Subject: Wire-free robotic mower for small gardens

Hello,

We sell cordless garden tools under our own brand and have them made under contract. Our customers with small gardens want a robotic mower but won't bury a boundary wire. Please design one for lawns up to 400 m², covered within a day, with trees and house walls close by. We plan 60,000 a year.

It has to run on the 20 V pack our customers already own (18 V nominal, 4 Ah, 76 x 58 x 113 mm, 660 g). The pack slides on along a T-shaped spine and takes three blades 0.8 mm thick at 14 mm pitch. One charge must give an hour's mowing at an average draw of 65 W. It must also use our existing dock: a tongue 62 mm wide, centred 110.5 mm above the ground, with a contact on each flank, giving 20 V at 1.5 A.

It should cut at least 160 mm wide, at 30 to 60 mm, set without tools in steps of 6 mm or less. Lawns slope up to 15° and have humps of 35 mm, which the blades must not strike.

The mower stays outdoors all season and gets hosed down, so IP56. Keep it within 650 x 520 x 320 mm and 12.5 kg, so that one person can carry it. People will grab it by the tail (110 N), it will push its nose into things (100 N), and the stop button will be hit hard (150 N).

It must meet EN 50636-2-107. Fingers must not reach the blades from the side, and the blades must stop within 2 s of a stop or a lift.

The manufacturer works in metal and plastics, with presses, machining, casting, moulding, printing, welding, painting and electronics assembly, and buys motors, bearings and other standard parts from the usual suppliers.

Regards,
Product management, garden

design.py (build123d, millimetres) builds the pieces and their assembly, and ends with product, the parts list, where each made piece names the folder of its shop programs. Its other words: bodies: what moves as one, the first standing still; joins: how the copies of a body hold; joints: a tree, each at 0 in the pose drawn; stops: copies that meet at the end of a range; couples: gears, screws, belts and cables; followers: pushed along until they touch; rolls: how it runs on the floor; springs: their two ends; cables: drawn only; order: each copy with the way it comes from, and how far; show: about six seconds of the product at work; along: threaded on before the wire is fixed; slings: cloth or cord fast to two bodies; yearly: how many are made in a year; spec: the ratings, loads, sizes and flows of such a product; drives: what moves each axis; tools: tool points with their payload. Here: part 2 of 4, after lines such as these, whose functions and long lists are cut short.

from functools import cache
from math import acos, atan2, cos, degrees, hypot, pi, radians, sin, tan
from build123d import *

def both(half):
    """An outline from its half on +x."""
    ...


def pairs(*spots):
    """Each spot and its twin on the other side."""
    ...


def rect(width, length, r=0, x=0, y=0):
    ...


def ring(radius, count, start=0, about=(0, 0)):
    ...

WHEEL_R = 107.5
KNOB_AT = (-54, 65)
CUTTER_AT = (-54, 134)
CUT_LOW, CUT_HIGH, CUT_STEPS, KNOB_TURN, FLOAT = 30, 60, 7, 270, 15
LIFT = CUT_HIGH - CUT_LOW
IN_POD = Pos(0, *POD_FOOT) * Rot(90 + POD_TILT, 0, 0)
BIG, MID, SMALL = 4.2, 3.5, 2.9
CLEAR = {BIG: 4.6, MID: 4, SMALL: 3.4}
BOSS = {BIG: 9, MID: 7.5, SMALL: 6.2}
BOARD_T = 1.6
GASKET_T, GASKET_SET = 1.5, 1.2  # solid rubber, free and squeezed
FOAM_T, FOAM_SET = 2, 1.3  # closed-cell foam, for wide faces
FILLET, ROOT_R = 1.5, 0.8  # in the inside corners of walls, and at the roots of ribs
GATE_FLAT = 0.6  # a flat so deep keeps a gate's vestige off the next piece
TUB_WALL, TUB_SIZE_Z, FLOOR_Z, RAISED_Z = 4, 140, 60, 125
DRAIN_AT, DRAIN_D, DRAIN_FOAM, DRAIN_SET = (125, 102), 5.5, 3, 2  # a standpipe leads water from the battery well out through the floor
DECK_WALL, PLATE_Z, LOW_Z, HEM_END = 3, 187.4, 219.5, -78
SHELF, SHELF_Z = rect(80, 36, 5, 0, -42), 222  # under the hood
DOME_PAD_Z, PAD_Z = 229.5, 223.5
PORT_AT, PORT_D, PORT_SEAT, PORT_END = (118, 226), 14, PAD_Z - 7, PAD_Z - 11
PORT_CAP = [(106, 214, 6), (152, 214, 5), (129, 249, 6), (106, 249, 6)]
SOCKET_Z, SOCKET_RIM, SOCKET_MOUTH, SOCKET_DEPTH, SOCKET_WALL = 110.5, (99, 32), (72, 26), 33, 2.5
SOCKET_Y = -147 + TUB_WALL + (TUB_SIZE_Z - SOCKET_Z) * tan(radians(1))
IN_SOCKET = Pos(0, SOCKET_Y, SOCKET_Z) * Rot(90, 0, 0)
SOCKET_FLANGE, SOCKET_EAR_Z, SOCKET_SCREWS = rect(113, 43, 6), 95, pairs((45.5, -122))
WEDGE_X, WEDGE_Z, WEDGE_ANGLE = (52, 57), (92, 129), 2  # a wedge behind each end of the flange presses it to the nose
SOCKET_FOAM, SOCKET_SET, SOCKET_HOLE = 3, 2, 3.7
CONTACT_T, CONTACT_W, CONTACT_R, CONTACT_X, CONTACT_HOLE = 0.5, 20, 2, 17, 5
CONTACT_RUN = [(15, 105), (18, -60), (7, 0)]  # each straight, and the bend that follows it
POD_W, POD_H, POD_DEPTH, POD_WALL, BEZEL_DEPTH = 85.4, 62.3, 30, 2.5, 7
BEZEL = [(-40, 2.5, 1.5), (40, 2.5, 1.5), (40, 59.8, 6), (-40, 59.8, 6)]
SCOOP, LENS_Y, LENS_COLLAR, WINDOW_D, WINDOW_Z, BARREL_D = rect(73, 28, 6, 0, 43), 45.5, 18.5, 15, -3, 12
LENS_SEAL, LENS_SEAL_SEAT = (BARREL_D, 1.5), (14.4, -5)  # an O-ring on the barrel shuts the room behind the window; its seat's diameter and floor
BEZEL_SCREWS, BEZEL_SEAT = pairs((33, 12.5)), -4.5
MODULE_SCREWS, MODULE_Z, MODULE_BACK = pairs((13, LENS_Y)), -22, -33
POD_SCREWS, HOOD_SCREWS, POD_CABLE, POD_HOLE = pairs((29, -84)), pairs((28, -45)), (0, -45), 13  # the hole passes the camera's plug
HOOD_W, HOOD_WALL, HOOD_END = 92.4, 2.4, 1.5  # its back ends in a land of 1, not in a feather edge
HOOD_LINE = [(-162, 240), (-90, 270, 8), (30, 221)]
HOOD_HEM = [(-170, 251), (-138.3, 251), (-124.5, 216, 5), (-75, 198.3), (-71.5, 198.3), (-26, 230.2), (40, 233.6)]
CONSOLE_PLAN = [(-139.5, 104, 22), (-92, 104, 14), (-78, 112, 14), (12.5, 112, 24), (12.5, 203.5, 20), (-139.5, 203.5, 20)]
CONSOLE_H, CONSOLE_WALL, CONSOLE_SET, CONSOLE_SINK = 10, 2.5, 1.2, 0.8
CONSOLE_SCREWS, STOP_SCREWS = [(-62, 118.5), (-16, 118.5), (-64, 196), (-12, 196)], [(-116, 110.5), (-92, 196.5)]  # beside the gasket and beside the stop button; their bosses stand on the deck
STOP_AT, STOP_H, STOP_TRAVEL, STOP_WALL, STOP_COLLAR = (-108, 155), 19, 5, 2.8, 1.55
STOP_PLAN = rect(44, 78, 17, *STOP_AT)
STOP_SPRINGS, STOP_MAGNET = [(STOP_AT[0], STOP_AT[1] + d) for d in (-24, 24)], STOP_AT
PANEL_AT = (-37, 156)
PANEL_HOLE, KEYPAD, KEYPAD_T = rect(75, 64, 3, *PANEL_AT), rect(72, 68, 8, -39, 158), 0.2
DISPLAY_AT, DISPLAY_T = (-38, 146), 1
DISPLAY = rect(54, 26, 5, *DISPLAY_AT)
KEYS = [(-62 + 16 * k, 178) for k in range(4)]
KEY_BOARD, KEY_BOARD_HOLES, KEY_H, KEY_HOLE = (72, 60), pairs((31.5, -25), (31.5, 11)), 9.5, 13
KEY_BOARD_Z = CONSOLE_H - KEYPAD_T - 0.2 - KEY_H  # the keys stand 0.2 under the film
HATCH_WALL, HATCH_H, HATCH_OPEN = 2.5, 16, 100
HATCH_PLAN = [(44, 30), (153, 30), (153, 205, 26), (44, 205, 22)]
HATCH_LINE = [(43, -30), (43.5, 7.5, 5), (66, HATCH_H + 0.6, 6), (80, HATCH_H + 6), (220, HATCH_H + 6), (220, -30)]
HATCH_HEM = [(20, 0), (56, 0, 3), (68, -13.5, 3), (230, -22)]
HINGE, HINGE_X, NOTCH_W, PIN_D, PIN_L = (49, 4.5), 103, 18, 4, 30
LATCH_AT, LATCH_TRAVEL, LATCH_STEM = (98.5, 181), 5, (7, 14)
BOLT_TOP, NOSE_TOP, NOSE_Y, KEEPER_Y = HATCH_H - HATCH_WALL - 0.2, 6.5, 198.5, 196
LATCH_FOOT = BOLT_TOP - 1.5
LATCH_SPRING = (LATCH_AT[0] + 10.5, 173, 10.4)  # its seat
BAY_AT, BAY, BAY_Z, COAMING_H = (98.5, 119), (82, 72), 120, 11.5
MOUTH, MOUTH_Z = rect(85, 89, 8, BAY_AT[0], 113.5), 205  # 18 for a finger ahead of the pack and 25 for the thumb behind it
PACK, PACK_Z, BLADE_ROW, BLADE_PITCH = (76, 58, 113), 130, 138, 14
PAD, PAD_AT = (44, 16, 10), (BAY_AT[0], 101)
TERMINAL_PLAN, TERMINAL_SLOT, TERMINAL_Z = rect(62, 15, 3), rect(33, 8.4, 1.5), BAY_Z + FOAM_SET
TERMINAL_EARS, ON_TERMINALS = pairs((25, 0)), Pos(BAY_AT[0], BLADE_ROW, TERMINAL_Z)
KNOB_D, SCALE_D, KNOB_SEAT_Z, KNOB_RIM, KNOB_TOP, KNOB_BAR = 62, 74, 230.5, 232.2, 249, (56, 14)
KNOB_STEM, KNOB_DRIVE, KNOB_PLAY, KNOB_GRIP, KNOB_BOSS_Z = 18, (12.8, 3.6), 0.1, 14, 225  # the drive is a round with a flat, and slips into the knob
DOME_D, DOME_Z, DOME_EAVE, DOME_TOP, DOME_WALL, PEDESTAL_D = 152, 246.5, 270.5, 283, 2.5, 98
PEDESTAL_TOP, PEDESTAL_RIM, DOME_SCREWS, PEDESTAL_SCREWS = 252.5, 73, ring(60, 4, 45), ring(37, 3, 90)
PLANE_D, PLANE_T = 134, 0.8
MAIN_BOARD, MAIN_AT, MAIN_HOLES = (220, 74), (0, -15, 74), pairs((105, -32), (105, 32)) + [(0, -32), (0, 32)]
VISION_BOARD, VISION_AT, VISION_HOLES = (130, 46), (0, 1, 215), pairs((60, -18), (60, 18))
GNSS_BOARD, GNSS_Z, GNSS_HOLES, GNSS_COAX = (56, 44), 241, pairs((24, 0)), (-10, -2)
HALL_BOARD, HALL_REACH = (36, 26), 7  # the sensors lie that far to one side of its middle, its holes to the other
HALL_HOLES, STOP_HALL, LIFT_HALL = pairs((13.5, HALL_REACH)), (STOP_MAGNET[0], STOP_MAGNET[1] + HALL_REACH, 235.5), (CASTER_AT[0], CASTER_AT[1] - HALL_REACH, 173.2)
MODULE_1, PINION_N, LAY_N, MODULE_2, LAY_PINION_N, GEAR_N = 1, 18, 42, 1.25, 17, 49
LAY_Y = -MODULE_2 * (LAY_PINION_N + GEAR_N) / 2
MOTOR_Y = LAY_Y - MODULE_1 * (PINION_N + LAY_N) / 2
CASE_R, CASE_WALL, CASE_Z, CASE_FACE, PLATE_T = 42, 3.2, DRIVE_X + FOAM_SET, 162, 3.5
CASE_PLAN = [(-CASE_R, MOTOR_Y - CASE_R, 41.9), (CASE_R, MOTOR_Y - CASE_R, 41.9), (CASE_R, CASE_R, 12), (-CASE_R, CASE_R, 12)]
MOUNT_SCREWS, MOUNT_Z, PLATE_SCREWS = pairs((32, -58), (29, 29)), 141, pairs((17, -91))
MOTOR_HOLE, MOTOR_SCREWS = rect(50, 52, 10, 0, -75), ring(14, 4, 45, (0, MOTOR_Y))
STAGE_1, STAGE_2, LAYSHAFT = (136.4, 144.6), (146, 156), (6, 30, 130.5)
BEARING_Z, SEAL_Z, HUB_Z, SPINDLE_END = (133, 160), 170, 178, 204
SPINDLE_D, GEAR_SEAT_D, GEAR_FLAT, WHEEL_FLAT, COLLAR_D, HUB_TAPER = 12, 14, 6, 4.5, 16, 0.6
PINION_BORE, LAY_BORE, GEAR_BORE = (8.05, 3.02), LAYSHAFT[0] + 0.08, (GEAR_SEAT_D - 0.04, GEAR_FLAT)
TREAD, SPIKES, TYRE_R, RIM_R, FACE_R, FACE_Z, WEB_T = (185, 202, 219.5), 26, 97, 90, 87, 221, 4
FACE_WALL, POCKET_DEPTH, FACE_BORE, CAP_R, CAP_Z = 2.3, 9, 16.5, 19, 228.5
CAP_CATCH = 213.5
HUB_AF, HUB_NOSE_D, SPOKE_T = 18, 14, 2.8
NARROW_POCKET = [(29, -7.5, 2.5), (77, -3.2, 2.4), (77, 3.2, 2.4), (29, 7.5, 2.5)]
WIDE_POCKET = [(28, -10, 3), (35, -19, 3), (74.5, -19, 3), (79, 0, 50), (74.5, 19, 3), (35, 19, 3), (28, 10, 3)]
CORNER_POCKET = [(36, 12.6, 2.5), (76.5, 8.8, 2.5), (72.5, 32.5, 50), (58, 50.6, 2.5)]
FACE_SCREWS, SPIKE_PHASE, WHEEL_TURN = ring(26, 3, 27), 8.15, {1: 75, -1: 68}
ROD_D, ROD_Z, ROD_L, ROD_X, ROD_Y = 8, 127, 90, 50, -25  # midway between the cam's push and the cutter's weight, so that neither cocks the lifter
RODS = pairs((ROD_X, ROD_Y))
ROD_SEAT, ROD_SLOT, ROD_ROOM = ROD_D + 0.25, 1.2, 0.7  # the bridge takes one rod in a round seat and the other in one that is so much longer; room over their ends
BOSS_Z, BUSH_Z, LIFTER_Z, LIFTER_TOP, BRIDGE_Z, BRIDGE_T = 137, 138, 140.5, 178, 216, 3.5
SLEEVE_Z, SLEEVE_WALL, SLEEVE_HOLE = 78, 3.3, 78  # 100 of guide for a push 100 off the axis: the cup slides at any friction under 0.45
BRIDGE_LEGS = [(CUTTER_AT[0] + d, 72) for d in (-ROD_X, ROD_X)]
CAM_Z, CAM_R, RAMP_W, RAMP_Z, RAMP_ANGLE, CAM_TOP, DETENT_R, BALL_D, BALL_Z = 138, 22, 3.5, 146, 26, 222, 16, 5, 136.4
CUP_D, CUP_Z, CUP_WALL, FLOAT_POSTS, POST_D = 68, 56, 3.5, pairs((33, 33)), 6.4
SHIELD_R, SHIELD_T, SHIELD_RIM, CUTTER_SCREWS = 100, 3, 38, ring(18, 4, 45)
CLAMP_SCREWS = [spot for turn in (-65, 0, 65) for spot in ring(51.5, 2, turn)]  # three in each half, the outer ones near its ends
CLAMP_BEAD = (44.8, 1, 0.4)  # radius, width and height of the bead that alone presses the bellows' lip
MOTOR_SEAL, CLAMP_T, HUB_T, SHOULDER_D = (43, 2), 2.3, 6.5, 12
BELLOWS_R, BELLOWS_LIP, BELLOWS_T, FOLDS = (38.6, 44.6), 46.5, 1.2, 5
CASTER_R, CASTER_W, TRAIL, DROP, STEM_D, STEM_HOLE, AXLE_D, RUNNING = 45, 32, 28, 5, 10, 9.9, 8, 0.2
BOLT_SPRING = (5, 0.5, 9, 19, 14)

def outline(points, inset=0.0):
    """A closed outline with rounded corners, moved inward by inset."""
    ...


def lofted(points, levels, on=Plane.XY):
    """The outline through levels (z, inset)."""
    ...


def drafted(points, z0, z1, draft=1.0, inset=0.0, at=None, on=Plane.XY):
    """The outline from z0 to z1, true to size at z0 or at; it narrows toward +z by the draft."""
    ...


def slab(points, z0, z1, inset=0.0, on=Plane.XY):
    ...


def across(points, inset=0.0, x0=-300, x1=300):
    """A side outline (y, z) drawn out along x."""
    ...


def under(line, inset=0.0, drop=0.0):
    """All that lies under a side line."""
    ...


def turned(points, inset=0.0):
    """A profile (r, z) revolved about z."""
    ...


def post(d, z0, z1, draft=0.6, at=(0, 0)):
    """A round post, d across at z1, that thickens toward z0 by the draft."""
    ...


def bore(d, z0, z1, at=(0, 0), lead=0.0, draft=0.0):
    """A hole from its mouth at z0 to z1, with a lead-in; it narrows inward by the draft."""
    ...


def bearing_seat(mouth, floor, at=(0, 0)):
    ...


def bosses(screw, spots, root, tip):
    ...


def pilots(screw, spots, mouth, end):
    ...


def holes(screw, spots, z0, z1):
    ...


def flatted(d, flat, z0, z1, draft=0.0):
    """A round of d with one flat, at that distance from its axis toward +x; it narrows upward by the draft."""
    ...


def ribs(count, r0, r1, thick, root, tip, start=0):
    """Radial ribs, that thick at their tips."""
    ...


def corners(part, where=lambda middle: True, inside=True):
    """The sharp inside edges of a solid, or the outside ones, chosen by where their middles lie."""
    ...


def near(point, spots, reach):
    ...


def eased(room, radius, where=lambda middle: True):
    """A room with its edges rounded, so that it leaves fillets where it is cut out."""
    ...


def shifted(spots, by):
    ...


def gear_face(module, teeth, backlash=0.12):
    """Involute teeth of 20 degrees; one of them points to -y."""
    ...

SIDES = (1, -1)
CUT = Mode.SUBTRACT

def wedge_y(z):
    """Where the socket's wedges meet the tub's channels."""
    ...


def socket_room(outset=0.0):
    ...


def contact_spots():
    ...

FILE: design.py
def make_socket():
    ear_y, (low, high) = SOCKET_EAR_Z - SOCKET_Z, WEDGE_Z
    wedge = IN_SOCKET.inverse() * across([(SOCKET_Y + 3, low), (wedge_y(low), low), (wedge_y(high), high), (SOCKET_Y + 3, high)])
    with BuildPart() as socket:
        add(socket_room(SOCKET_WALL))
        add(drafted(SOCKET_FLANGE, -SOCKET_SET - SOCKET_WALL, 1, -1))
        fillet(corners(socket.part, lambda p: p.Z > -SOCKET_SET - SOCKET_WALL - 1), SOCKET_WALL / 2)
        add([drafted(rect(16, 3, 0.5, side * 43, ear_y + 1.5), -29, -3, -0.5, at=SOCKET_Y - SOCKET_SCREWS[0][1]) for side in SIDES])
        fillet(corners(socket.part, lambda p: abs(p.Y - ear_y - 3) < 0.5 and p.Z > -28), ROOT_R)
        add([wedge & slab(rect(3, 60, 0, side * (WEDGE_X[0] + 1.8)), -12, 0) for side in SIDES])
        add(eased(socket_room(), SOCKET_WALL / 2, lambda p: p.Z < 1 - SOCKET_DEPTH), mode=CUT)
        add(Rot(1, 0, 0) * slab(rect(200, 100), -SOCKET_SET, 10), mode=CUT)
        # ribs beside each contact's foot keep it from turning
        add([drafted(rect(10, 1.4, 0, x, side * (CONTACT_W / 2 + 0.9)), -SOCKET_DEPTH - 0.5, 1.2 - SOCKET_DEPTH) for x, _ in contact_spots() for side in SIDES])
        add([bore(3.2, -SOCKET_DEPTH + 1, -SOCKET_DEPTH - 4, spot) for spot in contact_spots()], mode=CUT)
        add([IN_SOCKET.inverse() * bore(SOCKET_HOLE, SOCKET_EAR_Z - 1, SOCKET_EAR_Z + 4, spot) for spot in SOCKET_SCREWS], mode=CUT)
    return socket.part


def make_socket_gasket():
    with BuildPart() as gasket:
        add(slab(SOCKET_FLANGE, 0, SOCKET_FOAM))
        add(slab(rect(*SOCKET_RIM, 5), -1, SOCKET_FOAM + 1, 0.8), mode=CUT)
    return gasket.part


def make_drain_gasket():
    return tube(DRAIN_D + 8, DRAIN_D - 0.5, 0, DRAIN_FOAM)


def make_contact():
    """A leaf that the dock's tongue presses aside. Its foot lies along x on z = 0."""
    with BuildPart() as contact:
        with BuildSketch(Plane.XZ):
            spot, heading, path = Vector(0, CONTACT_T / 2), 0, []
            for length, bend in CONTACT_RUN:
                way = Vector(cos(radians(heading)), sin(radians(heading)))
                path.append(Edge.make_line(spot, spot + way * length))
                spot += way * length
                if bend:
                    centre = spot + Vector(-way.Y, way.X) * ((CONTACT_R + CONTACT_T / 2) * (1 if bend > 0 else -1))
                    arc = [centre + (spot - centre).rotate(Axis.Z, bend * k / 2) for k in range(3)]
                    path.append(Edge.make_three_point_arc(*arc))
                    spot, heading = arc[-1], heading + bend
            trace(path, line_width=CONTACT_T)
        extrude(amount=CONTACT_W / 2, both=True)
        add(bore(3.2, -1, 1, (CONTACT_HOLE, 0)), mode=CUT)
    return contact.part


# ================================================================ camera pod
def pod_body(inset=0.0, front=None):
    face = [(-POD_W / 2, -30), (POD_W / 2, -30), (POD_W / 2, POD_H, 8), (-POD_W / 2, POD_H, 8)]
    level = IN_POD.inverse() * slab(rect(200, 500), PLATE_Z + inset, 300)
    return drafted(face, -POD_DEPTH - bool(inset), -(front or BEZEL_DEPTH + inset) * bool(inset), 0.6, inset, at=0) & level


def pod_slots(outset=0.0):
    """The slots in the foot that its two screws pass, open to the rear."""
    width = CLEAR[SMALL]
    slot = lambda x, y: slab(shifted([(-width / 2, -width / 2, 1.6), (width / 2, -width / 2, 1.6), (width / 2 + 0.2, 13), (-width / 2 - 0.2, 13)], (x, y)), PLATE_Z - 1 + 5 * outset, PLATE_Z + 4, -outset)
    return [IN_POD.inverse() * slot(*spot) for spot in POD_SCREWS]


def make_pod():
    floor = -BEZEL_DEPTH - POD_WALL
    with BuildPart() as pod:
        add(pod_body())
        add(pod_body(POD_WALL, 4) & drafted(rect(200, 40, 0, 0, BEZEL[0][1] - POD_WALL - 20), -POD_DEPTH, 0, 0.6, at=floor), mode=CUT)
        add([pod_body(POD_WALL), drafted(BEZEL, -BEZEL_DEPTH, 1, -1, -0.15, at=0)], mode=CUT)
        add(bosses(SMALL, BEZEL_SCREWS, floor + 1, -17) + bosses(SMALL, MODULE_SCREWS, floor + 1, MODULE_Z))
        fillet(corners(pod.part), ROOT_R)
        add(pilots(SMALL, BEZEL_SCREWS, -BEZEL_DEPTH, -15) + pilots(SMALL, MODULE_SCREWS, MODULE_Z, floor), mode=CUT)
        add([bore(BARREL_D + 0.6, 0, floor - 1, (0, LENS_Y)), slab(rect(11, 3, 0, 0, POD_H), -3, 1)], mode=CUT)
        add(pod_slots() + [slab(rect(6, 2 * GATE_FLAT, 0, 0, BEZEL[0][1]), -2.5, 1)], mode=CUT)  # with room for the vestige of the bezel's gate
    return pod.part


def bezel_scoop(outset=0.0):
    floor = rect(24, 21, 9, 0, LENS_Y)
    return Solid.make_loft([Pos(0, 0, z - outset) * outline(points, inset - outset) for points, z, inset in ((floor, -4.4, 0), (SCOOP, -1.5, 0.4), (SCOOP, 0.5 + outset, 0))], ruled=True)


def lens_seal_seat():
    return bore(LENS_SEAL_SEAT[0], -BEZEL_DEPTH, LENS_SEAL_SEAT[1], (0, LENS_Y))


def make_bezel():
    with BuildPart() as bezel:
        add(lofted(BEZEL, [(-BEZEL_DEPTH, 0.7), (0.6 - BEZEL_DEPTH, 0.12), (0, 0)]))  # its chamfer clears the housing's fillet
        add(drafted(BEZEL, -BEZEL_DEPTH - 1, -2.2, 1, 1.6, at=-2.2) - bezel_scoop(2.2), mode=CUT)
        add([drafted(rect(11, 10, 1.5, x * 1.02, y), -BEZEL_DEPTH, -1, -1) for x, y in BEZEL_SCREWS])
        add(bezel_scoop(), mode=CUT)
        add(post(LENS_COLLAR, -5, WINDOW_Z + 1.8, 5, (0, LENS_Y)))
        add([bore(WINDOW_D + 0.2, 0, WINDOW_Z, (0, LENS_Y)), bore(BARREL_D + 0.6, 0, -8, (0, LENS_Y)), lens_seal_seat()], mode=CUT)
        add([post(6.8, 1, BEZEL_SEAT, 1, spot) for spot in BEZEL_SCREWS] + holes(SMALL, BEZEL_SCREWS, 0, -8), mode=CUT)
    return bezel.part


def hood_body(inset=0.0):
    (y0, z0), (y1, z1, _) = HOOD_LINE[:2]
    brow = Plane((0, y0, z0), x_dir=(1, 0, 0), z_dir=(0, y0 - y1, z0 - z1))
    sides = [(-HOOD_W / 2 - 2.4, -170), (HOOD_W / 2 + 2.4, -170), (HOOD_W / 2, 0, 10), (-HOOD_W / 2, 0, 10)]
    back = under([(-200, 270 + 110 * 49 / 120), HOOD_LINE[2]], inset)
    return slab(sides, -220, 5, inset, brow) & back


def make_hood():
    with BuildPart() as hood:
        add(hood_body())
        add(hood_body(HOOD_WALL), mode=CUT)
        add([boss & hood_body(HOOD_WALL / 2) for boss in bosses(MID, HOOD_SCREWS, 270, SHELF_Z)])
        fillet(corners(hood.part), HOOD_WALL / 2)
        add([under(HOOD_HEM) - slab(rect(70, 20, 0, 0, HOOD_SCREWS[0][1]), SHELF_Z - 1, 270), drafted(rect(120, 20, 0, 0, HOOD_END + 10), 220, 240, -5, at=232)], mode=CUT)
        add(pilots(MID, HOOD_SCREWS, SHELF_Z, SHELF_Z + 26), mode=CUT)
    return hood.part


# ================================================================ controls
def console_body(inset=0.0):
    return lofted(CONSOLE_PLAN, [(-bool(inset), inset), (5.5 - inset * 0.4, inset + 0.2), (CONSOLE_H - inset, inset * 0.42 + 4.5)])


def make_console():
    ceiling, middle = CONSOLE_H - CONSOLE_WALL, console_body(CONSOLE_WALL / 2)
    board, r, root = shifted(KEY_BOARD_HOLES, PANEL_AT), BOSS[SMALL] / 2, 0.6
    boss = lambda foot: turned([(0, foot), (r, foot), (r + 0.08, ceiling, root), (r + 0.8, ceiling), (r + 0.8, ceiling + 1), (0, ceiling + 1)])

    def wall(points, inside, foot):
        fence = drafted(points, foot, ceiling + 1, -1, -inside - 1.7) + slab(points, ceiling, ceiling + 1, -inside - 3) - drafted(points, foot - 1, ceiling, 1, -inside, at=ceiling)
        return fence.solid().fillet(root, corners(fence.solid())) & middle

    with BuildPart() as console:
        add(console_body())
        add(console_body(CONSOLE_WALL), mode=CUT)
        add([wall(STOP_PLAN, 1.8, 0.3), wall(PANEL_HOLE, 0.8, CONSOLE_SET)])
        add([Pos(*spot) * boss(foot) & middle for spots, foot in ((CONSOLE_SCREWS + STOP_SCREWS, 0), (board, KEY_BOARD_Z)) for spot in spots])
        add(pilots(SMALL, CONSOLE_SCREWS + STOP_SCREWS, 0, ceiling) + pilots(SMALL, board, KEY_BOARD_Z, ceiling + 1.1), mode=CUT)
        add([slab(STOP_PLAN, ceiling - 0.1, CONSOLE_H + 1, -0.3), slab(KEYPAD, CONSOLE_H - KEYPAD_T, CONSOLE_H + 1, -0.2)], mode=CUT)
        add([slab(DISPLAY, CONSOLE_H - KEYPAD_T - DISPLAY_T, CONSOLE_H, -0.2), slab(DISPLAY, ceiling - 1, CONSOLE_H, 1)]
            + [bore(KEY_HOLE, ceiling - 1, CONSOLE_H, spot) for spot in KEYS], mode=CUT)
    return console.part


def make_console_gasket():
    """A foam frame round the panel's hole; four notches locate it on the console's bosses."""
    front, rear = CONSOLE_SCREWS[0][1], CONSOLE_SCREWS[-1][1]
    with BuildPart() as gasket:
        add(slab(rect(84, rear - front, 10, PANEL_AT[0] - 0.5, (front + rear) / 2), 0, FOAM_T))
        add([slab(PANEL_HOLE, -1, 3)] + [bore(BOSS[SMALL] + 0.4, -1, 3, spot) for spot in CONSOLE_SCREWS], mode=CUT)
    return gasket.part


def make_keypad():
    """The film over the four keys."""
    with BuildPart() as keypad:
        add(slab(KEYPAD, 0, KEYPAD_T))
        add(slab(DISPLAY, -1, 1, 1), mode=CUT)
    return keypad.part


def make_display_window():
    with BuildPart() as window:
        add(slab(DISPLAY, 0, DISPLAY_T))
    return window.part


def stop_body(inset=0.0):
    return lofted(STOP_PLAN, [(STOP_TRAVEL - bool(inset), inset), (STOP_H - 5 - inset * 0.3, inset + 0.25), (STOP_H - 1.4 - inset * 0.7, inset * 0.9 + 2), (STOP_H - inset, inset * 0.5 + 5)])


def make_stop_button():
    ceiling, collar = STOP_H - STOP_WALL, CONSOLE_H - CONSOLE_WALL
    gate_flat = rect(40, 10, 0, STOP_AT[0], STOP_PLAN[2][1] + STOP_COLLAR - GATE_FLAT + 5)
    with BuildPart() as button:
        add(stop_body())
        add(lofted(STOP_PLAN, [(STOP_TRAVEL, -STOP_COLLAR), (collar - 0.3, 0.05 - STOP_COLLAR), (collar, 0.35 - STOP_COLLAR)]) - drafted(gate_flat, STOP_TRAVEL - 1, collar + 1, -1, at=STOP_TRAVEL))
        add(stop_body(STOP_WALL), mode=CUT)
        add([post(7, ceiling + 1, ceiling - 7, at=spot) for spot in STOP_SPRINGS] + [post(11.5, ceiling + 1, STOP_TRAVEL + 0.4, at=STOP_MAGNET)])
        add([bore(3.6, ceiling - 7, ceiling, spot, draft=1) for spot in STOP_SPRINGS], mode=CUT)
        add([bore(8.2, STOP_TRAVEL + 0.4, STOP_TRAVEL + 3.4, STOP_MAGNET, 0.3), bore(6.8, STOP_TRAVEL + 1, ceiling, STOP_MAGNET, draft=0.6)], mode=CUT)
    return button.part


def hatch_body(inset=0.0):
    lid = lofted(HATCH_PLAN, [(-28, inset - 0.2), (HATCH_H - 4 - inset * 0.4, inset + 0.5), (HATCH_H - inset, inset * 0.42 + 4.5)])
    notch = drafted(rect(NOTCH_W, 60, 1, HINGE_X, 32), -29, 20, -0.6, -inset, at=0)
    return (lid & across(HATCH_LINE, inset)) - notch


def hatch_pin_hole(x0, x1):
    return Pos(0, *HINGE) * Rot(0, 90, 0) * bore(PIN_D + 0.25, x0, x1)


def hatch_relief():
    """The notch's wall ends high, and swings past the coaming."""
    return drafted(rect(NOTCH_W + 7, 12, 0, HINGE_X, 62), -20, 1, 1)

def make_hatch():
    x, y = LATCH_AT
    ceiling = HATCH_H - HATCH_WALL
    groove = [(-25, -92), (-7, -68), (-7, -28), (-5.8, -28), (-5.8, -68.4), (-24, -92.7)]
    dish = [(-31, -3), (-18, -20), (18, -20), (36, -3), (35.2, -2.2), (17.5, -18.8), (-17.4, -18.8), (-30, -2.3)]
    with BuildPart() as hatch:
        add(hatch_body())
        add([hatch_body(HATCH_WALL), under(HATCH_HEM)], mode=CUT)
        add(hatch_relief(), mode=CUT)
        add([drafted(rect(4.5, 10, 0, HINGE_X + side * (PIN_L / 2 - 2.25), HINGE[0] + 0.5), 0, HATCH_H, -0.6) & hatch_body(HATCH_WALL / 2) for side in SIDES])
        add(drafted(rect(4.6, 2.4, 0, LATCH_SPRING[0], LATCH_SPRING[1] - 1.2), 8, ceiling + 1, -0.6, at=LATCH_SPRING[2]))
        add(slab(rect(LATCH_STEM[0] + 0.4, LATCH_STEM[1] + LATCH_TRAVEL, 1, x, y - LATCH_TRAVEL / 2), ceiling - 1, HATCH_H + 1), mode=CUT)
        add([slab(shifted(line, LATCH_AT), HATCH_H - 0.5, HATCH_H + 1) for line in (groove, [(-a, b) for a, b in groove], dish)], mode=CUT)
        add(hatch_pin_hole(40, HINGE_X + PIN_L / 2 + 1), mode=CUT)
    return hatch.part


def make_hatch_gasket():
    with BuildPart() as gasket:
        add(slab(shifted(MOUTH, (0, 0.7)), 0, 3, -4.5))
        add(slab(shifted(MOUTH, (0, 0.7)), -1, 4, 1.5), mode=CUT)
    return gasket.part


def make_battery_pad():
    """Presses the pack onto its blades while the hatch is shut."""
    with BuildPart() as pad:
        add(slab(rect(*PAD[:2], 3), 0, PAD[2]))
    return pad.part


def make_latch():
    with BuildPart() as latch:
        add(lofted(rect(33, 22, 7, *LATCH_AT), [(HATCH_H + 0.05, 0), (HATCH_H + 2, 0.2), (HATCH_H + 3.2, 1.4)]))
        add(drafted(rect(22, 3, 1.2, LATCH_AT[0], LATCH_AT[1] - 7), HATCH_H + 3, HATCH_H + 4.2, 15))
        add(drafted(rect(*LATCH_STEM, 1, *LATCH_AT), LATCH_FOOT, HATCH_H + 1, -0.6, at=HATCH_H))
        add(pilots(SMALL, [LATCH_AT], LATCH_FOOT, HATCH_H + 2.4), mode=CUT)
    return latch.part


def bolt_channel(outset=0.0):
    x, y, z = LATCH_SPRING
    return drafted(rect(5.3, 24, 0, x, y + BOLT_SPRING[4] - 12), z - 2.6, BOLT_TOP + 1, -1, -outset)


def make_latch_bolt():
    x, y = LATCH_AT
    seat, nose = BOLT_TOP - 4.8, NOSE_TOP - 3.6
    with BuildPart() as bolt:
        add(drafted(rect(16, 22, 1.5, x - 0.5, y - 1), seat + 0.8, BOLT_TOP, -1, at=BOLT_TOP))
        add(drafted(rect(9.6, 22, 1.5, LATCH_SPRING[0], y - 1), LATCH_SPRING[2] - 4.4, BOLT_TOP, -1, at=BOLT_TOP))
        add(post(7, seat + 1.5, seat, at=LATCH_AT))
        # the nose's slope rides over the keeper as the hatch is shut
        add(across([(y + 6, seat + 2), (y + 6.2, nose), (NOSE_Y - 3.5, nose), (NOSE_Y, NOSE_TOP - 0.7), (NOSE_Y, NOSE_TOP), (y + 10, NOSE_TOP), (y + 9.9, seat + 2)])
            & drafted(rect(10, 60, 0, x, y), 0, BOLT_TOP, -1, at=NOSE_TOP))
        add([bolt_channel(), slab(rect(*LATCH_STEM, 1, *LATCH_AT), LATCH_FOOT, BOLT_TOP + 1, -0.1)] + holes(SMALL, [LATCH_AT], seat - 1, BOLT_TOP), mode=CUT)
    return bolt.part


def blade_spots():
    return [(BAY_AT[0] + k * BLADE_PITCH, BLADE_ROW) for k in (-1, 0, 1)]


def terminal_places():
    return [Pos(k * BLADE_PITCH + TERMINAL_T / 2, 0, PACK_Z - TERMINAL_Z) * Rot(0, -90, 0) for k in (-1, 0, 1)]


def make_terminal_block():
    """Moulded round the three blades, and through a hole in each."""
    blade, top = make_terminal(), PACK_Z - TERMINAL_Z
    with BuildPart() as block:
        add(drafted(TERMINAL_PLAN, 0, 3))
        add([drafted(rect(4.2, 12.4, 1, k * BLADE_PITCH), 0, top, at=top) for k in (-1, 0, 1)])
        add([place * blade for place in terminal_places()] + holes(SMALL, TERMINAL_EARS, -1, 4), mode=CUT)
    return block.part


def make_terminal_gasket():
    with BuildPart() as gasket:
        add(slab(TERMINAL_PLAN, 0, FOAM_T))
        add([slab(TERMINAL_SLOT, -1, 3)] + holes(SMALL, TERMINAL_EARS, -1, 3), mode=CUT)
    return gasket.part


TERMINAL_T = 0.8
TERMINAL = [(-20, -3.17, 0.8), (-7, -3.17), (-7, -4.5, 0.6), (16, -4.5, 3), (16, 4.5, 3), (-7, 4.5, 0.6), (-7, 3.17), (-20, 3.17, 0.8)]  # its tail is a 6.3 x 0.8 tab to IEC 61210
TERMINAL_HOLES = [(-16, 1.7), (-3.5, 3)]  # the tab's dimple and the anchor: place and diameter


def make_terminal():
    with BuildPart() as terminal:
        add(slab(TERMINAL, 0, TERMINAL_T))
        add([bore(d, -1, TERMINAL_T + 1, (x, 0)) for x, d in TERMINAL_HOLES], mode=CUT)
    return terminal.part


def knob_body(inset=0.0):
    r = KNOB_D / 2 - inset
    crown = turned([(0, KNOB_RIM - bool(inset)), (r, KNOB_RIM - bool(inset)), (r - 0.2, 237 - inset, 1.5), (0, 239.5 - inset)])
    bar = lofted(rect(*KNOB_BAR, 5), [(234 - inset, inset - 1), (KNOB_TOP - 1.5 - inset, inset), (KNOB_TOP - inset, inset + 1.4)])
    return (crown if inset else crown.transform_geometry(Matrix())) + bar  # a fillet needs the cone as a free-form face


def make_knob():
    with BuildPart() as knob:
        add(knob_body())
        fillet(corners(knob.part), ROOT_R)  # a blend at the bar's foot
        add(knob_body(2.2), mode=CUT)
        add(post(KNOB_STEM - 0.1, KNOB_TOP, CAM_TOP) & (knob_body(1.1) + bore(2 * KNOB_STEM, CAM_TOP, KNOB_RIM)))
        add([flatted(KNOB_DRIVE[0] + 2 * KNOB_PLAY, KNOB_DRIVE[1] + KNOB_PLAY, CAM_TOP, CAM_TOP + KNOB_GRIP + 0.5, 0.6),
             turned([(0, CAM_TOP - 0.1), (7.7, CAM_TOP - 0.1), (3.2, CAM_TOP + 4.4), (0, CAM_TOP + 4.4)]),
             drafted(rect(8, 8, 1.5, -0.7), CAM_TOP + KNOB_GRIP, KNOB_TOP - 2.2, 0.6)], mode=CUT)
        add(slab([(-26, 0), (-21, -2), (-21, 2)], KNOB_TOP - 0.4, KNOB_TOP + 1), mode=CUT)
    return knob.part


def make_scale_ring():
    """One tick for each cutting height; its floor keeps the knob's seal in."""
    inner, outer, top = KNOB_D / 2 + 0.4, SCALE_D / 2 - 0.05, 4.9
    with BuildPart() as scale_ring:
        add(turned([(KNOB_STEM / 2 + 0.3, 0), (inner + 1.7, 0), (inner + 1.8, 2.6), (outer - 1.8, 2.6), (outer - 1.7, 0), (outer, 0), (outer - 0.06, top - 0.9), (outer - 1, top),
                    (inner + 0.1, top), (inner, 1.4), (KNOB_STEM / 2 + 0.3, 1.4)]))
        add(drafted(rect(30, 10, 0, 0, outer - GATE_FLAT + 5), -1, top + 1, -1, at=0), mode=CUT)  # the gate's flat, down in the deck's recess
        with Locations((0, 0, top)), PolarLocations(KNOB_D / 2 + 2.8, CUT_STEPS, 180, KNOB_TURN, endpoint=True):
            Box(3.4, 1.2, 0.8, mode=CUT)
    return scale_ring.part


def make_port_cap():
    plug = PORT_D / 2 + 0.33
    with BuildPart() as cap:
        add(lofted(PORT_CAP, [(PAD_Z, 0), (PAD_Z + 1.2, 0.1), (PAD_Z + 2, 0.9)]))
        add(Pos(*PORT_AT) * turned([(0, PAD_Z + 1), (plug, PAD_Z + 1), (plug - 0.05, PAD_Z - 3.8), (plug - 0.5, PAD_Z - 4.5), (0, PAD_Z - 4.5)]))
        add(post(PORT_D - 3.4, PAD_Z - 5, PAD_Z, 2, PORT_AT), mode=CUT)
        add([slab(rect(1.5, 10, 0.5, PORT_AT[0] + x, PORT_AT[1] - 4), PAD_Z + 1.5, PAD_Z + 3) for x in (12, 16, 20)], mode=CUT)
    return cap.part


ELECTRODE = [(0, -14), (1.2, -14), (1.52, -13.5), (1.52, 0), (3.1, 0), (3.1, 0.9), (2.5, 1.5), (0, 1.5)]  # its head covers the O-ring's seat


def make_electrode():
    with BuildPart() as electrode:
        add(turned(ELECTRODE))
    return electrode.part


# ================================================================ antenna
def dome_body(inset=0.0):
    r, eave, top = DOME_D / 2 - inset, DOME_EAVE - inset * 0.75, DOME_TOP - inset
    with BuildPart() as body:
        with BuildSketch(Plane.XZ):
            with BuildLine():
                Polyline((0, top), (0, DOME_Z - bool(inset)), (r, DOME_Z - bool(inset)), (r - 0.8, eave))
                TangentArc((0, top), (r - 0.8, eave), tangent=(1, 0))
            make_face()
        revolve(axis=Axis.Z)
        fillet(body.edges().filter_by(GeomType.CIRCLE).filter_by(lambda e: e.is_closed).sort_by(Axis.Z)[-1], 3.2 - inset)
    return body.part


def make_dome():
    seat = PEDESTAL_TOP + PLANE_T
    with BuildPart() as dome:
        add(dome_body())
        add(dome_body(DOME_WALL), mode=CUT)
        add([boss & dome_body(DOME_WALL / 2) for boss in bosses(MID, DOME_SCREWS, DOME_TOP, seat)])
        add(pilots(MID, DOME_SCREWS, seat, seat + 18.5), mode=CUT)
    return dome.part


def make_pedestal():
    r, foot, top = PEDESTAL_D / 2, DOME_PAD_Z + FOAM_SET, PEDESTAL_TOP
    profile = [(5, foot - 6), (8, foot - 6), (8.05, foot), (r - 3.1, foot), (r - 3, DOME_PAD_Z), (r, DOME_PAD_Z, 1), (r + 1.5, top - 3, 2), (PEDESTAL_RIM + 0.05, top - 3), (PEDESTAL_RIM, top), (70.5, top), (70.4, top + 6), (68, top + 6),
               (67.8, top), (r - 1.3, top, 2), (r - 2.8, foot + 3, 1), (5.2, foot + 3)]
    with BuildPart() as pedestal:
        add(turned(profile))
        add(drafted(rect(10, 40, 0, PEDESTAL_RIM - GATE_FLAT + 5), top - 4, top + 1, -1, at=top - 3), mode=CUT)
        add(bosses(MID, PEDESTAL_SCREWS, foot + 1, foot + 13.5) + bosses(SMALL, GNSS_HOLES, foot + 1, GNSS_Z))
        add(pilots(MID, PEDESTAL_SCREWS, foot, foot + 11) + pilots(SMALL, GNSS_HOLES, GNSS_Z, foot + 1.6) + holes(MID, DOME_SCREWS, top - 4, top + 1), mode=CUT)
    return pedestal.part


def make_pedestal_gasket():
    with BuildPart() as gasket:
        with BuildSketch():
            Circle(PEDESTAL_D / 2 - 3.6)
            Circle(8.2, mode=CUT)
            with Locations(PEDESTAL_SCREWS):
                Circle(CLEAR[MID] / 2, mode=CUT)
        extrude(amount=FOAM_T)
    return gasket.part


def make_ground_plane():
    with BuildPart() as plane:
        with BuildSketch():
            Circle(PLANE_D / 2)
            Circle(4, mode=CUT)
            with Locations(DOME_SCREWS):
                Circle(CLEAR[MID] / 2, mode=CUT)
        extrude(amount=PLANE_T)
    return plane.part


# ================================================================ boards
def bare_board(size, spots):
    with BuildPart() as board:
        with BuildSketch():
            RectangleRounded(*size, 2)
            with Locations(spots):
                Circle(1.6, mode=CUT)
        extrude(amount=BOARD_T)
    return board.part


def make_main_board():
    return bare_board(MAIN_BOARD, MAIN_HOLES)


def make_vision_board():
    return bare_board(VISION_BOARD, VISION_HOLES)


def make_receiver_board():
    return bare_board(GNSS_BOARD, GNSS_HOLES)


def make_key_board():
    return bare_board(KEY_BOARD, KEY_BOARD_HOLES)


def make_hall_board():
    return bare_board(HALL_BOARD, HALL_HOLES)


SINK_L, SINK_FINS, SINK_H, SOC = 30, 7, 16, (14, 1.4)
SINK = [(-16, 0), (16, 0)] + [p for k in range(SINK_FINS) for x in [16 - 5 * k] for p in [(x, 3)] * bool(k) + [(x, SINK_H), (x - 2, SINK_H)] + [(x - 2, 3)] * (k < SINK_FINS - 1)]


def make_heat_sink():
    with BuildPart() as sink:
        add(across(SINK, 0, -SINK_L / 2, SINK_L / 2))
    return sink.part


# ================================================================ drive unit
def case_body(inset=0.0):
    return lofted(CASE_PLAN, [(CASE_Z - bool(inset), inset), (CASE_FACE - 1.2 - inset, inset + 0.35), (CASE_FACE - inset, inset + 1.5)])


def make_gear_case():
    roof, outer = CASE_FACE - CASE_WALL, BEARING_Z[1]
    plate, lay = CASE_Z + PLATE_T, (0, LAY_Y)
    with BuildPart() as case:
        add(case_body())
        add(turned([(0, CASE_FACE - 1), (18, CASE_FACE - 1), (17.6, outer + 9), (14.4, outer + 11.5), (14.3, SEAL_Z + 5.3), (0, SEAL_Z + 5.3)]))
        add(Pos(0, MOTOR_Y) * turned([(10.4, CASE_FACE - 1), (14, CASE_FACE - 1), (13.6, CASE_FACE + 3.5, 1.2), (10.8, CASE_FACE + 3.5, 1.2)]))
        add(ribs(4, 16, 30, 2.4, CASE_FACE - 1, CASE_FACE + 5))
        add(case_body(CASE_WALL), mode=CUT)
        add([post(14.6, roof + 1, MOUNT_Z, at=spot) & case_body(CASE_WALL / 2) for spot in MOUNT_SCREWS] + bosses(SMALL, PLATE_SCREWS, roof + 1, plate))
        add([post(11, roof + 1, STAGE_2[1] + 0.3, at=lay)] + [post(5, roof + 1, plate, at=spot) for spot in pairs((36.8, -14))])
        add([post(9.5, CASE_FACE + 1, MOUNT_Z + 3.5, 1, spot) for spot in MOUNT_SCREWS] + holes(BIG, MOUNT_SCREWS, MOUNT_Z - 1, MOUNT_Z + 5), mode=CUT)
        add(pilots(SMALL, PLATE_SCREWS, plate, roof) + [bore(LAYSHAFT[0] - 0.04, STAGE_2[1] + 0.3, LAYSHAFT[2] + LAYSHAFT[1], lay, 0.4)], mode=CUT)
        # seats of a 6001 bearing and a 12 x 22 x 5 lip seal
        add([bearing_seat(roof, outer + 8), bore(20, outer, SEAL_Z + 1), bore(22, SEAL_Z + 5.3, SEAL_Z, lead=0.3)], mode=CUT)
    return case.part


def make_motor_plate():
    top, inner, lay = CASE_Z + PLATE_T, BEARING_Z[0], (0, LAY_Y)
    with BuildPart() as plate:
        add(drafted(CASE_PLAN, CASE_Z, top, 1, CASE_WALL + 0.2))
        add([post(34, top - 1, inner + 8), post(11, top - 1, STAGE_1[0] - 0.3, at=lay)])
        fillet(corners(plate.part), PLATE_T / 2)
        # seat of a 6001 bearing, and the 22 pilot of a 36 gearmotor
        add([bearing_seat(inner + 8, inner), eased(bore(20, inner + 1, inner - 1), ROOT_R), bore(22.1, CASE_Z - 1, top + 1, (0, MOTOR_Y))], mode=CUT)
        # the layshaft's hole goes through, and the gasket closes it; the tub's bosses pass with room all round
        add([bore(LAYSHAFT[0] + 0.05, STAGE_1[0] - 0.3, CASE_Z - 1, lay, 0.4)] + [bore(BOSS[BIG] + 1, CASE_Z - 1, top + 1, spot) for spot in MOUNT_SCREWS], mode=CUT)
        add(holes(SMALL, PLATE_SCREWS + MOTOR_SCREWS, CASE_Z - 1, top + 1), mode=CUT)
    return plate.part


def make_drive_gasket():
    with BuildPart() as gasket:
        add(slab(CASE_PLAN, 0, FOAM_T, -0.4))
        add([slab(MOTOR_HOLE, -1, 3, 1.5)] + [bore(BOSS[BIG] + 0.3, -1, 3, spot) for spot in MOUNT_SCREWS], mode=CUT)
    return gasket.part


def make_pinion():
    with BuildPart() as pinion:
        with BuildSketch(Plane.XY.offset(STAGE_1[0] - 0.4)):
            add(gear_face(MODULE_1, PINION_N))
        extrude(amount=STAGE_1[1] - STAGE_1[0] + 0.8)
        add(flatted(*PINION_BORE, STAGE_1[0] - 1, STAGE_1[1] + 1), mode=CUT)
    return pinion.part


def make_lay_gear():
    with BuildPart() as gear:
        with BuildSketch(Plane.XY.offset(STAGE_1[0])):
            add(gear_face(MODULE_1, LAY_N))
        extrude(amount=STAGE_1[1] - STAGE_1[0])
        with BuildSketch(Plane.XY.offset(STAGE_1[1])):
            add(gear_face(MODULE_2, LAY_PINION_N))
        extrude(amount=STAGE_2[1] - STAGE_1[1])
        add(bore(LAY_BORE, STAGE_1[0] - 1, STAGE_2[1] + 1), mode=CUT)
    return gear.part


def make_wheel_gear():
    with BuildPart() as gear:
        with BuildSketch(Plane.XY.offset(STAGE_2[0])):
            add(gear_face(MODULE_2, GEAR_N))
        extrude(amount=STAGE_2[1] - STAGE_2[0])
        add(flatted(*GEAR_BORE, STAGE_2[0] - 1, STAGE_2[1] + 1), mode=CUT)
    return gear.part


SPINDLE = [(SPINDLE_D / 2 - 0.5, BEARING_Z[0]), (SPINDLE_D / 2, BEARING_Z[0] + 0.5), (SPINDLE_D / 2, BEARING_Z[0] + 8), (GEAR_SEAT_D / 2 - 0.3, BEARING_Z[0] + 8),
           (GEAR_SEAT_D / 2, BEARING_Z[0] + 8.3), (GEAR_SEAT_D / 2, STAGE_2[1]), (COLLAR_D / 2, STAGE_2[1]), (COLLAR_D / 2, BEARING_Z[1]), (SPINDLE_D / 2, BEARING_Z[1]),
           (SPINDLE_D / 2, HUB_Z), (SPINDLE_D / 2 - (SPINDLE_END - 0.6 - HUB_Z) * tan(radians(HUB_TAPER)), SPINDLE_END - 0.6), (SPINDLE_D / 2 - 0.9, SPINDLE_END)]
WHEEL_FLAT_Z, HUB_THREAD, HUB_DRILL = HUB_Z + 4, 15, 19


def wheel_flats(play=0.0, draft=0.0):
    return [drafted(rect(10, 20, 0, side * (WHEEL_FLAT + play + 5)), WHEEL_FLAT_Z + 4 * play, SPINDLE_END + 1, -draft, at=SPINDLE_END) for side in SIDES]


def make_spindle():
    with BuildPart() as spindle:
        with BuildSketch(Plane.XZ):
            Polygon((0, BEARING_Z[0]), *SPINDLE, (0, SPINDLE_END), align=None)
        revolve(axis=Axis.Z)
        add([slab(rect(10, 20, 0, GEAR_FLAT + 5), BEARING_Z[0] + 8, STAGE_2[1])] + wheel_flats(), mode=CUT)
        add([bore(6, SPINDLE_END, SPINDLE_END - HUB_THREAD), bore(5, SPINDLE_END, SPINDLE_END - HUB_DRILL)], mode=CUT)
    return spindle.part


# ================================================================ wheel
def wheel_drum():
    inner, web = TREAD[0], SPINDLE_END
    return [(0, web), (FACE_R - 1, web), (FACE_R - 0.6, inner), (RIM_R, inner), (RIM_R - 0.25, 213), (FACE_R + 0.8, 213), (FACE_R + 0.7, web + WEB_T, 0.6), (0, web + WEB_T)]


def hub_body(inset=0.0):
    hexagon = [(x, y, 1.5) for x, y in ring(HUB_AF / 2 / cos(radians(30)), 6, 30)]
    return drafted(hexagon, HUB_Z, SPINDLE_END, HUB_TAPER, inset) + post(HUB_NOSE_D - 2 * inset, SPINDLE_END - 1, SPINDLE_END + WEB_T)


def make_wheel_hub():
    """The hub screw clamps its floor to the spindle's end, metal on metal; its hexagon drives the wheel, which lies between its shoulder and the washer."""
    with BuildPart() as hub:
        add(hub_body())
        add(bore(SPINDLE_D + 0.1, HUB_Z, SPINDLE_END, lead=0.6, draft=HUB_TAPER).cut(*wheel_flats(0.04, HUB_TAPER)), mode=CUT)
        add(bore(6.6, SPINDLE_END - 1, SPINDLE_END + WEB_T + 1, draft=1), mode=CUT)
    return hub.part


def make_wheel_body():
    web, inner = SPINDLE_END, TREAD[0]
    with BuildPart() as body:
        add(turned(wheel_drum()))
        add([post(26, web + 1, HUB_Z)] + ribs(12, 11, FACE_R + 1, SPOKE_T, web + 1, inner, 12))
        add([post(104, web + 1, inner) - post(98.4, inner - 2, web + 2)] + ribs(12, 51, FACE_R + 1, SPOKE_T, web + 1, inner, 27))
        fillet(corners(body.part), ROOT_R)
        # only the hub's hexagon is pressed in; its nose passes the web with room
        add(post(HUB_NOSE_D + 0.4, web - 1, web + WEB_T + 1), mode=CUT)
        add([hub_body(0.03), bore(HUB_AF - 1, HUB_Z, HUB_Z + 1.6, lead=1.5)] + holes(MID, FACE_SCREWS, web - 1, web + WEB_T + 1), mode=CUT)
    return body.part


def make_tyre():
    inner, middle, outer = TREAD
    spike = lambda root, base: [(base - 3, -root, 0), (base + 1.2, -root * 0.72, 2), (WHEEL_R, -1.3, 0.6), (WHEEL_R, 1.3, 0.6), (base + 1.2, root * 0.72, 2), (base - 3, root, 0)]
    band = [(RIM_R, inner), (TYRE_R - 2.5, inner, 1), (TYRE_R - 1, middle), (TYRE_R, middle), (TYRE_R - 0.3, outer + 0.8, 1), (FACE_R + 0.9, outer + 0.8), (FACE_R + 0.8, 213), (RIM_R - 0.25, 213)]
    with BuildPart() as tyre:
        add(turned(band))
        with PolarLocations(0, SPIKES, SPIKE_PHASE):
            add(drafted(spike(5.4, TYRE_R), middle, outer, 0.6))
        with PolarLocations(0, SPIKES, SPIKE_PHASE + 180 / SPIKES):
            add(drafted(spike(4.2, TYRE_R - 2), inner + 0.6, middle, -0.6, at=middle))
    return tyre.part


def face_pockets(outset=0.0):
    floor = FACE_Z - POCKET_DEPTH
    pocket = lambda points: eased(drafted(points, floor - outset, FACE_Z + 0.5, -12, -outset, at=FACE_Z), ROOT_R + outset, lambda p: p.Z < floor + 1)
    third = [pocket(NARROW_POCKET), Rot(0, 0, 60) * pocket(WIDE_POCKET), pocket(CORNER_POCKET), pocket([(x, -y, r) for x, y, r in CORNER_POCKET])]
    return [Rot(0, 0, 120 * k) * one for k in range(3) for one in third]


def make_wheel_face():
    seat, ceiling = SPINDLE_END + WEB_T, FACE_Z - FACE_WALL
    room = turned([(FACE_BORE + FACE_WALL, seat - 1), (FACE_R - FACE_WALL, seat - 1), (FACE_R - FACE_WALL - 0.25, ceiling), (FACE_BORE + FACE_WALL + 0.25, ceiling)])
    # the cap's bead snaps behind the lip of the middle hole
    disc = [(FACE_BORE + 0.8, seat), (FACE_R, seat), (FACE_R - 0.25, FACE_Z, 1.2), (FACE_BORE + 0.7, FACE_Z), (FACE_BORE + 0.1, FACE_Z - 0.6), (FACE_BORE, CAP_CATCH), (FACE_BORE + 0.7, CAP_CATCH)]
    with BuildPart() as face:
        add(turned(disc))
        add(eased(room.cut(*face_pockets(FACE_WALL), *bosses(MID, FACE_SCREWS, FACE_Z, seat - 2)), ROOT_R, lambda p: p.Z > seat), mode=CUT)
        add(face_pockets() + pilots(MID, FACE_SCREWS, seat, ceiling), mode=CUT)
    return face.part


def make_hub_cap():
    r, catch = FACE_BORE - 0.2, CAP_CATCH - 0.1
    profile = [(0, CAP_Z), (CAP_R - 0.4, CAP_Z - 1, 2.5), (CAP_R, FACE_Z), (r, FACE_Z), (r, catch), (r + 0.7, catch), (r + 0.7, catch - 0.9), (r - 0.3, catch - 3.4), (r - 1.1, catch - 3.4),
               (r - 1.5, CAP_Z - 3.2, 1), (0, CAP_Z - 2.3)]
    with BuildPart() as cap:
        add(turned(profile))
        with PolarLocations(FACE_BORE, 6):
            add(drafted(rect(8, 2), catch - 4, FACE_Z, 2), mode=CUT)
    return cap.part


# ================================================================ height setting
def make_cam():
    """Its rim is a helix that lifts the cutter. At each height it has a level landing, so that the load can't turn it back, and a dimple that clicks."""
    spare, inner, proud, tip = 12, CAM_R - RAMP_W, 0.5, CAM_TOP + KNOB_GRIP
    landing = slab([(-4, 0), (1, 0), (8, 7 * tan(radians(RAMP_ANGLE))), (8, 8), (-4, 8)], -CAM_R - 1, 2 - inner, on=Plane.XZ)
    sweep_deg = KNOB_TURN + 2 * spare
    lead = LIFT * 360 / KNOB_TURN
    rails = [Rot(0, 0, 90 + spare) * Edge.make_helix(lead, lead * sweep_deg / 360, r, (0, 0, RAMP_Z + proud - lead * spare / 360), lefthand=True) for r in (inner - 2, CAM_R + 1)]
    ramp = Solid.extrude(Face.make_surface_from_curves(*rails), (0, 0, -60))
    band = turned([(inner - 1.8, CAM_Z + 2), (CAM_R - 0.05, CAM_Z + 2), (CAM_R - 0.55, CAM_Z + 45), (inner + 0.5, CAM_Z + 45), (inner, CAM_Z + 3.5, FILLET), (inner - 1.8, CAM_Z + 3.5)])
    lug = Plane.XZ * Face(outline([(DETENT_R - 1.8, CAM_Z + 1), (DETENT_R - 1.7, CAM_Z - 3), (DETENT_R + 1.2, CAM_Z - 3), (DETENT_R + 1.3, CAM_Z + 1)]))
    with BuildPart() as cam:
        add(post(2 * CAM_R, CAM_Z, CAM_Z + 3.5, 1))
        add((band & ramp) - Rot(0, 0, 90 + spare - sweep_deg) * drafted(rect(12, 4, 0, CAM_R - 2, -1.95), CAM_Z, CAM_Z + 45, -1))
        add([Pos(0, 0, RAMP_Z + LIFT * k / (CUT_STEPS - 1)) * Rot(0, 0, -KNOB_TURN * k / (CUT_STEPS - 1)) * landing for k in range(CUT_STEPS)], mode=CUT)
        add([post(14, CAM_Z + 1, BRIDGE_Z - 0.2), post(12.9, BRIDGE_Z - 1, CAM_TOP), flatted(*KNOB_DRIVE, CAM_TOP, CAM_TOP + KNOB_GRIP, 0.6)])
        fillet(corners(cam.part, lambda p: p.Z < RAMP_Z and near(p, [(0, 0)], 9)), FILLET)
        add(Rot(0, 0, -73.4) * Solid.revolve(lug, 56.8, Axis.Z))
        add([post(7.3, CAM_Z - 1, BRIDGE_Z - 1), bore(5, tip, BRIDGE_Z + 2, (-1.3, 0), draft=0.6)], mode=CUT)
        # a chamfer centres the knob as the deck comes down, and a ramp on the flat turns it into line
        add([turned([(5.2, tip + 0.1), (7.2, tip - 1.9), (7.2, tip + 0.1)]), slab([(2.3, tip + 0.1), (4.1, tip - 5), (4.1, tip + 0.1)], -8, 8, on=Plane.XZ)], mode=CUT)
        with PolarLocations(DETENT_R, CUT_STEPS, 0, KNOB_TURN, endpoint=True):
            apex = BALL_Z + BALL_D / 2 / cos(radians(30))
            add(turned([(0, apex), (2 / tan(radians(30)), apex - 2), (0, apex - 2)]), mode=CUT)
    return cam.part


def cup_skin(outset=0.0, z0=CUP_Z, z1=LIFTER_TOP):
    """The motor cup's outside, which the lifter's bore follows."""
    d = CUP_D + 2 * outset - 2 * (LIFTER_TOP - z0) * tan(radians(0.6))
    return post(d, z1, z0)


def rod_slot(reach=12):
    """The lifter's second guide is open sideways, so that the rods' pitch is free."""
    half, run = (ROD_D + RUNNING) / 2, tan(radians(0.6))
    return slab(shifted([(-5, 5 * run - half, 2), (reach, -half - reach * run), (reach, half + reach * run), (-5, half - 5 * run, 2)], RODS[0]), BUSH_Z, LIFTER_TOP)


def make_lifter():
    reach, tip = CUTTER_AT[1] - KNOB_AT[1], 2
    finger = drafted([(-tip, RAMP_Z, tip - 0.05), (tip, RAMP_Z, tip - 0.05), (tip + 0.35, LIFTER_TOP), (-tip - 0.35, LIFTER_TOP)], CUP_D / 2, reach - 15, 0, on=Plane.XZ)
    with BuildPart() as lifter:
        add(cup_skin(SLEEVE_WALL, SLEEVE_Z))
        add([drafted(rect(12, 14, 1, ROD_X - 2, ROD_Y), BUSH_Z, LIFTER_TOP, -0.6), post(14.2, LIFTER_TOP, BUSH_Z, at=RODS[1])])
        add([rib for x, y in ((ROD_X - 8, ROD_Y), RODS[1]) for rib in ribs(1, 30, hypot(x, y) + 2, 3, LIFTER_TOP, LIFTER_Z + 1, degrees(atan2(y, x)))])
        add(drafted(both([(ROD_X - 3, ROD_Y - 4), (ROD_X - 3, ROD_Y + 4), (32, 8)]), LIFTER_TOP - 3, LIFTER_TOP, -1))
        add(finger & drafted(rect(30, 2 * (reach - 16.5)), LIFTER_Z, LIFTER_TOP + 1, -1, at=RAMP_Z))
        add(drafted(both([(22, 20), (40, 24, 4), (40, 40, 7), (22, 40)]), LIFTER_TOP - 3.5, LIFTER_TOP, -1))
        fillet(corners(lifter.part, lambda p: p.Z < LIFTER_TOP - 2), FILLET)
        add([post(POST_D - 0.2, LIFTER_TOP - 1, LIFTER_TOP + 3 + FLOAT, at=spot) for spot in FLOAT_POSTS])
        add([cup_skin(0.25, SLEEVE_Z - 1, LIFTER_TOP + 1), rod_slot(), bore(ROD_D + RUNNING, BUSH_Z, LIFTER_TOP + 1, RODS[1], 0.5)], mode=CUT)
        add(pilots(SMALL, FLOAT_POSTS, LIFTER_TOP + 3 + FLOAT, LIFTER_TOP - 1), mode=CUT)
    return lifter.part

def make_bridge():
    x, end, top = CUTTER_AT[0], CUTTER_AT[1] + ROD_Y + 12, BRIDGE_Z + BRIDGE_T
    plan = shifted(both([(ROD_X + 14, 50, 14), (ROD_X + 14, end, 10), (ROD_X - 11, end, 10), (ROD_X - 11, 88, 12)]), (x, 0))
    rods, mouth, floor = shifted(RODS, CUTTER_AT), LIFTER_TOP + LIFT + 2, ROD_Z + ROD_L + ROD_ROOM
    oblong = rect(ROD_SEAT + ROD_SLOT, ROD_SEAT, ROD_D / 2, *rods[0])
    with BuildPart() as bridge:
        add(drafted(plan, BRIDGE_Z, top, -1))
        add([post(15.5, BRIDGE_Z + 1, BOSS_Z, 1, spot) for spot in BRIDGE_LEGS] + [post(14, BRIDGE_Z + 1, mouth, at=spot) for spot in rods])
        fillet(corners(bridge.part), FILLET)
        add(drafted(plan, BRIDGE_Z - 7, BRIDGE_Z + 1, -1, 0.2) - eased(drafted(plan, BRIDGE_Z - 8, BRIDGE_Z, 1, 2.4), ROOT_R, lambda p: p.Z > BRIDGE_Z - 1))
        add([post(9.5, top + 1, BOSS_Z + BRIDGE_T, 1, spot) for spot in BRIDGE_LEGS] + holes(MID, BRIDGE_LEGS, BOSS_Z - 1, BOSS_Z + 4), mode=CUT)
        add([lofted(oblong, [(mouth, -0.6), (mouth + 0.6, 0), (floor, 0.08)]), bore(ROD_SEAT, mouth, floor, rods[1], 0.6, 0.6), bore(13.25, BRIDGE_Z - 1, top + 1, KNOB_AT)], mode=CUT)
    return bridge.part


def make_guide_rod():
    with BuildPart() as rod:
        Cylinder(ROD_D / 2, ROD_L, align=(Align.CENTER, Align.CENTER, Align.MIN))
    return rod.part


# ================================================================ cutter
def make_motor_cup():
    floor, seal = CUP_Z + CUP_WALL, sum(MOTOR_SEAL) / 2
    with BuildPart() as cup:
        add(cup_skin())
        add([post(CUP_D + 7, LIFTER_TOP + 3, LIFTER_TOP, 1), drafted(both([(22, 20), (39.5, 24, 4), (39.5, 39.5, 6.5), (22, 39.5)]), LIFTER_TOP, LIFTER_TOP + 3, -1)])
        add([cup_skin(-CUP_WALL, floor, LIFTER_TOP + 4), bore(25.1, CUP_Z - 1, floor + 1)], mode=CUT)
        # an O-ring under the motor's face goes round its pilot and its screws
        add(turned([(seal - 1.25, floor - 1.55), (seal + 1.25, floor - 1.55), (seal + 1.4, floor + 1), (seal - 1.4, floor + 1)]), mode=CUT)
        add([bore(4.4, CUP_Z - 1, floor + 1, spot) for spot in CUTTER_SCREWS] + [bore(POST_D + 0.4, LIFTER_TOP - 1, LIFTER_TOP + 4, spot) for spot in FLOAT_POSTS], mode=CUT)
    return cup.part


def bellows_line():
    inner, outer = BELLOWS_R
    low, high = CUP_Z + 3, RAISED_Z - 4
    return [(outer if k % 2 else inner, low + (high - low) * k / (2 * FOLDS)) for k in range(2 * FOLDS + 1)]


def make_bellows():
    """Its lower lip is clamped between cup and shield, its upper one between tub and the two halves of a ring."""
    line, low, high = bellows_line(), CUP_Z - GASKET_T, RAISED_Z - GASKET_T
    wall = BELLOWS_T * hypot(line[1][0] - line[0][0], line[1][1] - line[0][1]) / (line[1][1] - line[0][1])
    r = BELLOWS_R[0]
    profile = [(25, CUP_Z), (25, low), (r + wall, low), *[(a + wall, z) for a, z in line], (r + wall, high), (BELLOWS_LIP, high), (BELLOWS_LIP, RAISED_Z), (r, RAISED_Z), *reversed(line), (r, CUP_Z)]
    with BuildPart() as bellows:
        add(turned(profile))
    return bellows.part


def make_clamp_half():
    seat, inner, outer = RAISED_Z - GASKET_SET, BELLOWS_LIP - 4.5, BELLOWS_LIP + 10
    r, width, height = CLAMP_BEAD
    with BuildPart() as clamp:
        add(turned([(inner, seat - CLAMP_T), (outer, seat - CLAMP_T), (outer + 0.1, RAISED_Z), (BELLOWS_LIP + 0.5, RAISED_Z), (BELLOWS_LIP + 0.5, seat - height), (inner, seat - height)]))
        add(turned([(r - width, seat - 2 * height), (r + width, seat - 2 * height), (r + width / 2, seat), (r - width / 2, seat)]))
        add(drafted(rect(120, 240, 0, -59.7), seat - 4, RAISED_Z + 1, 1, at=RAISED_Z), mode=CUT)
        add(holes(SMALL, CLAMP_SCREWS, seat - 4, RAISED_Z + 1), mode=CUT)
    return clamp.part
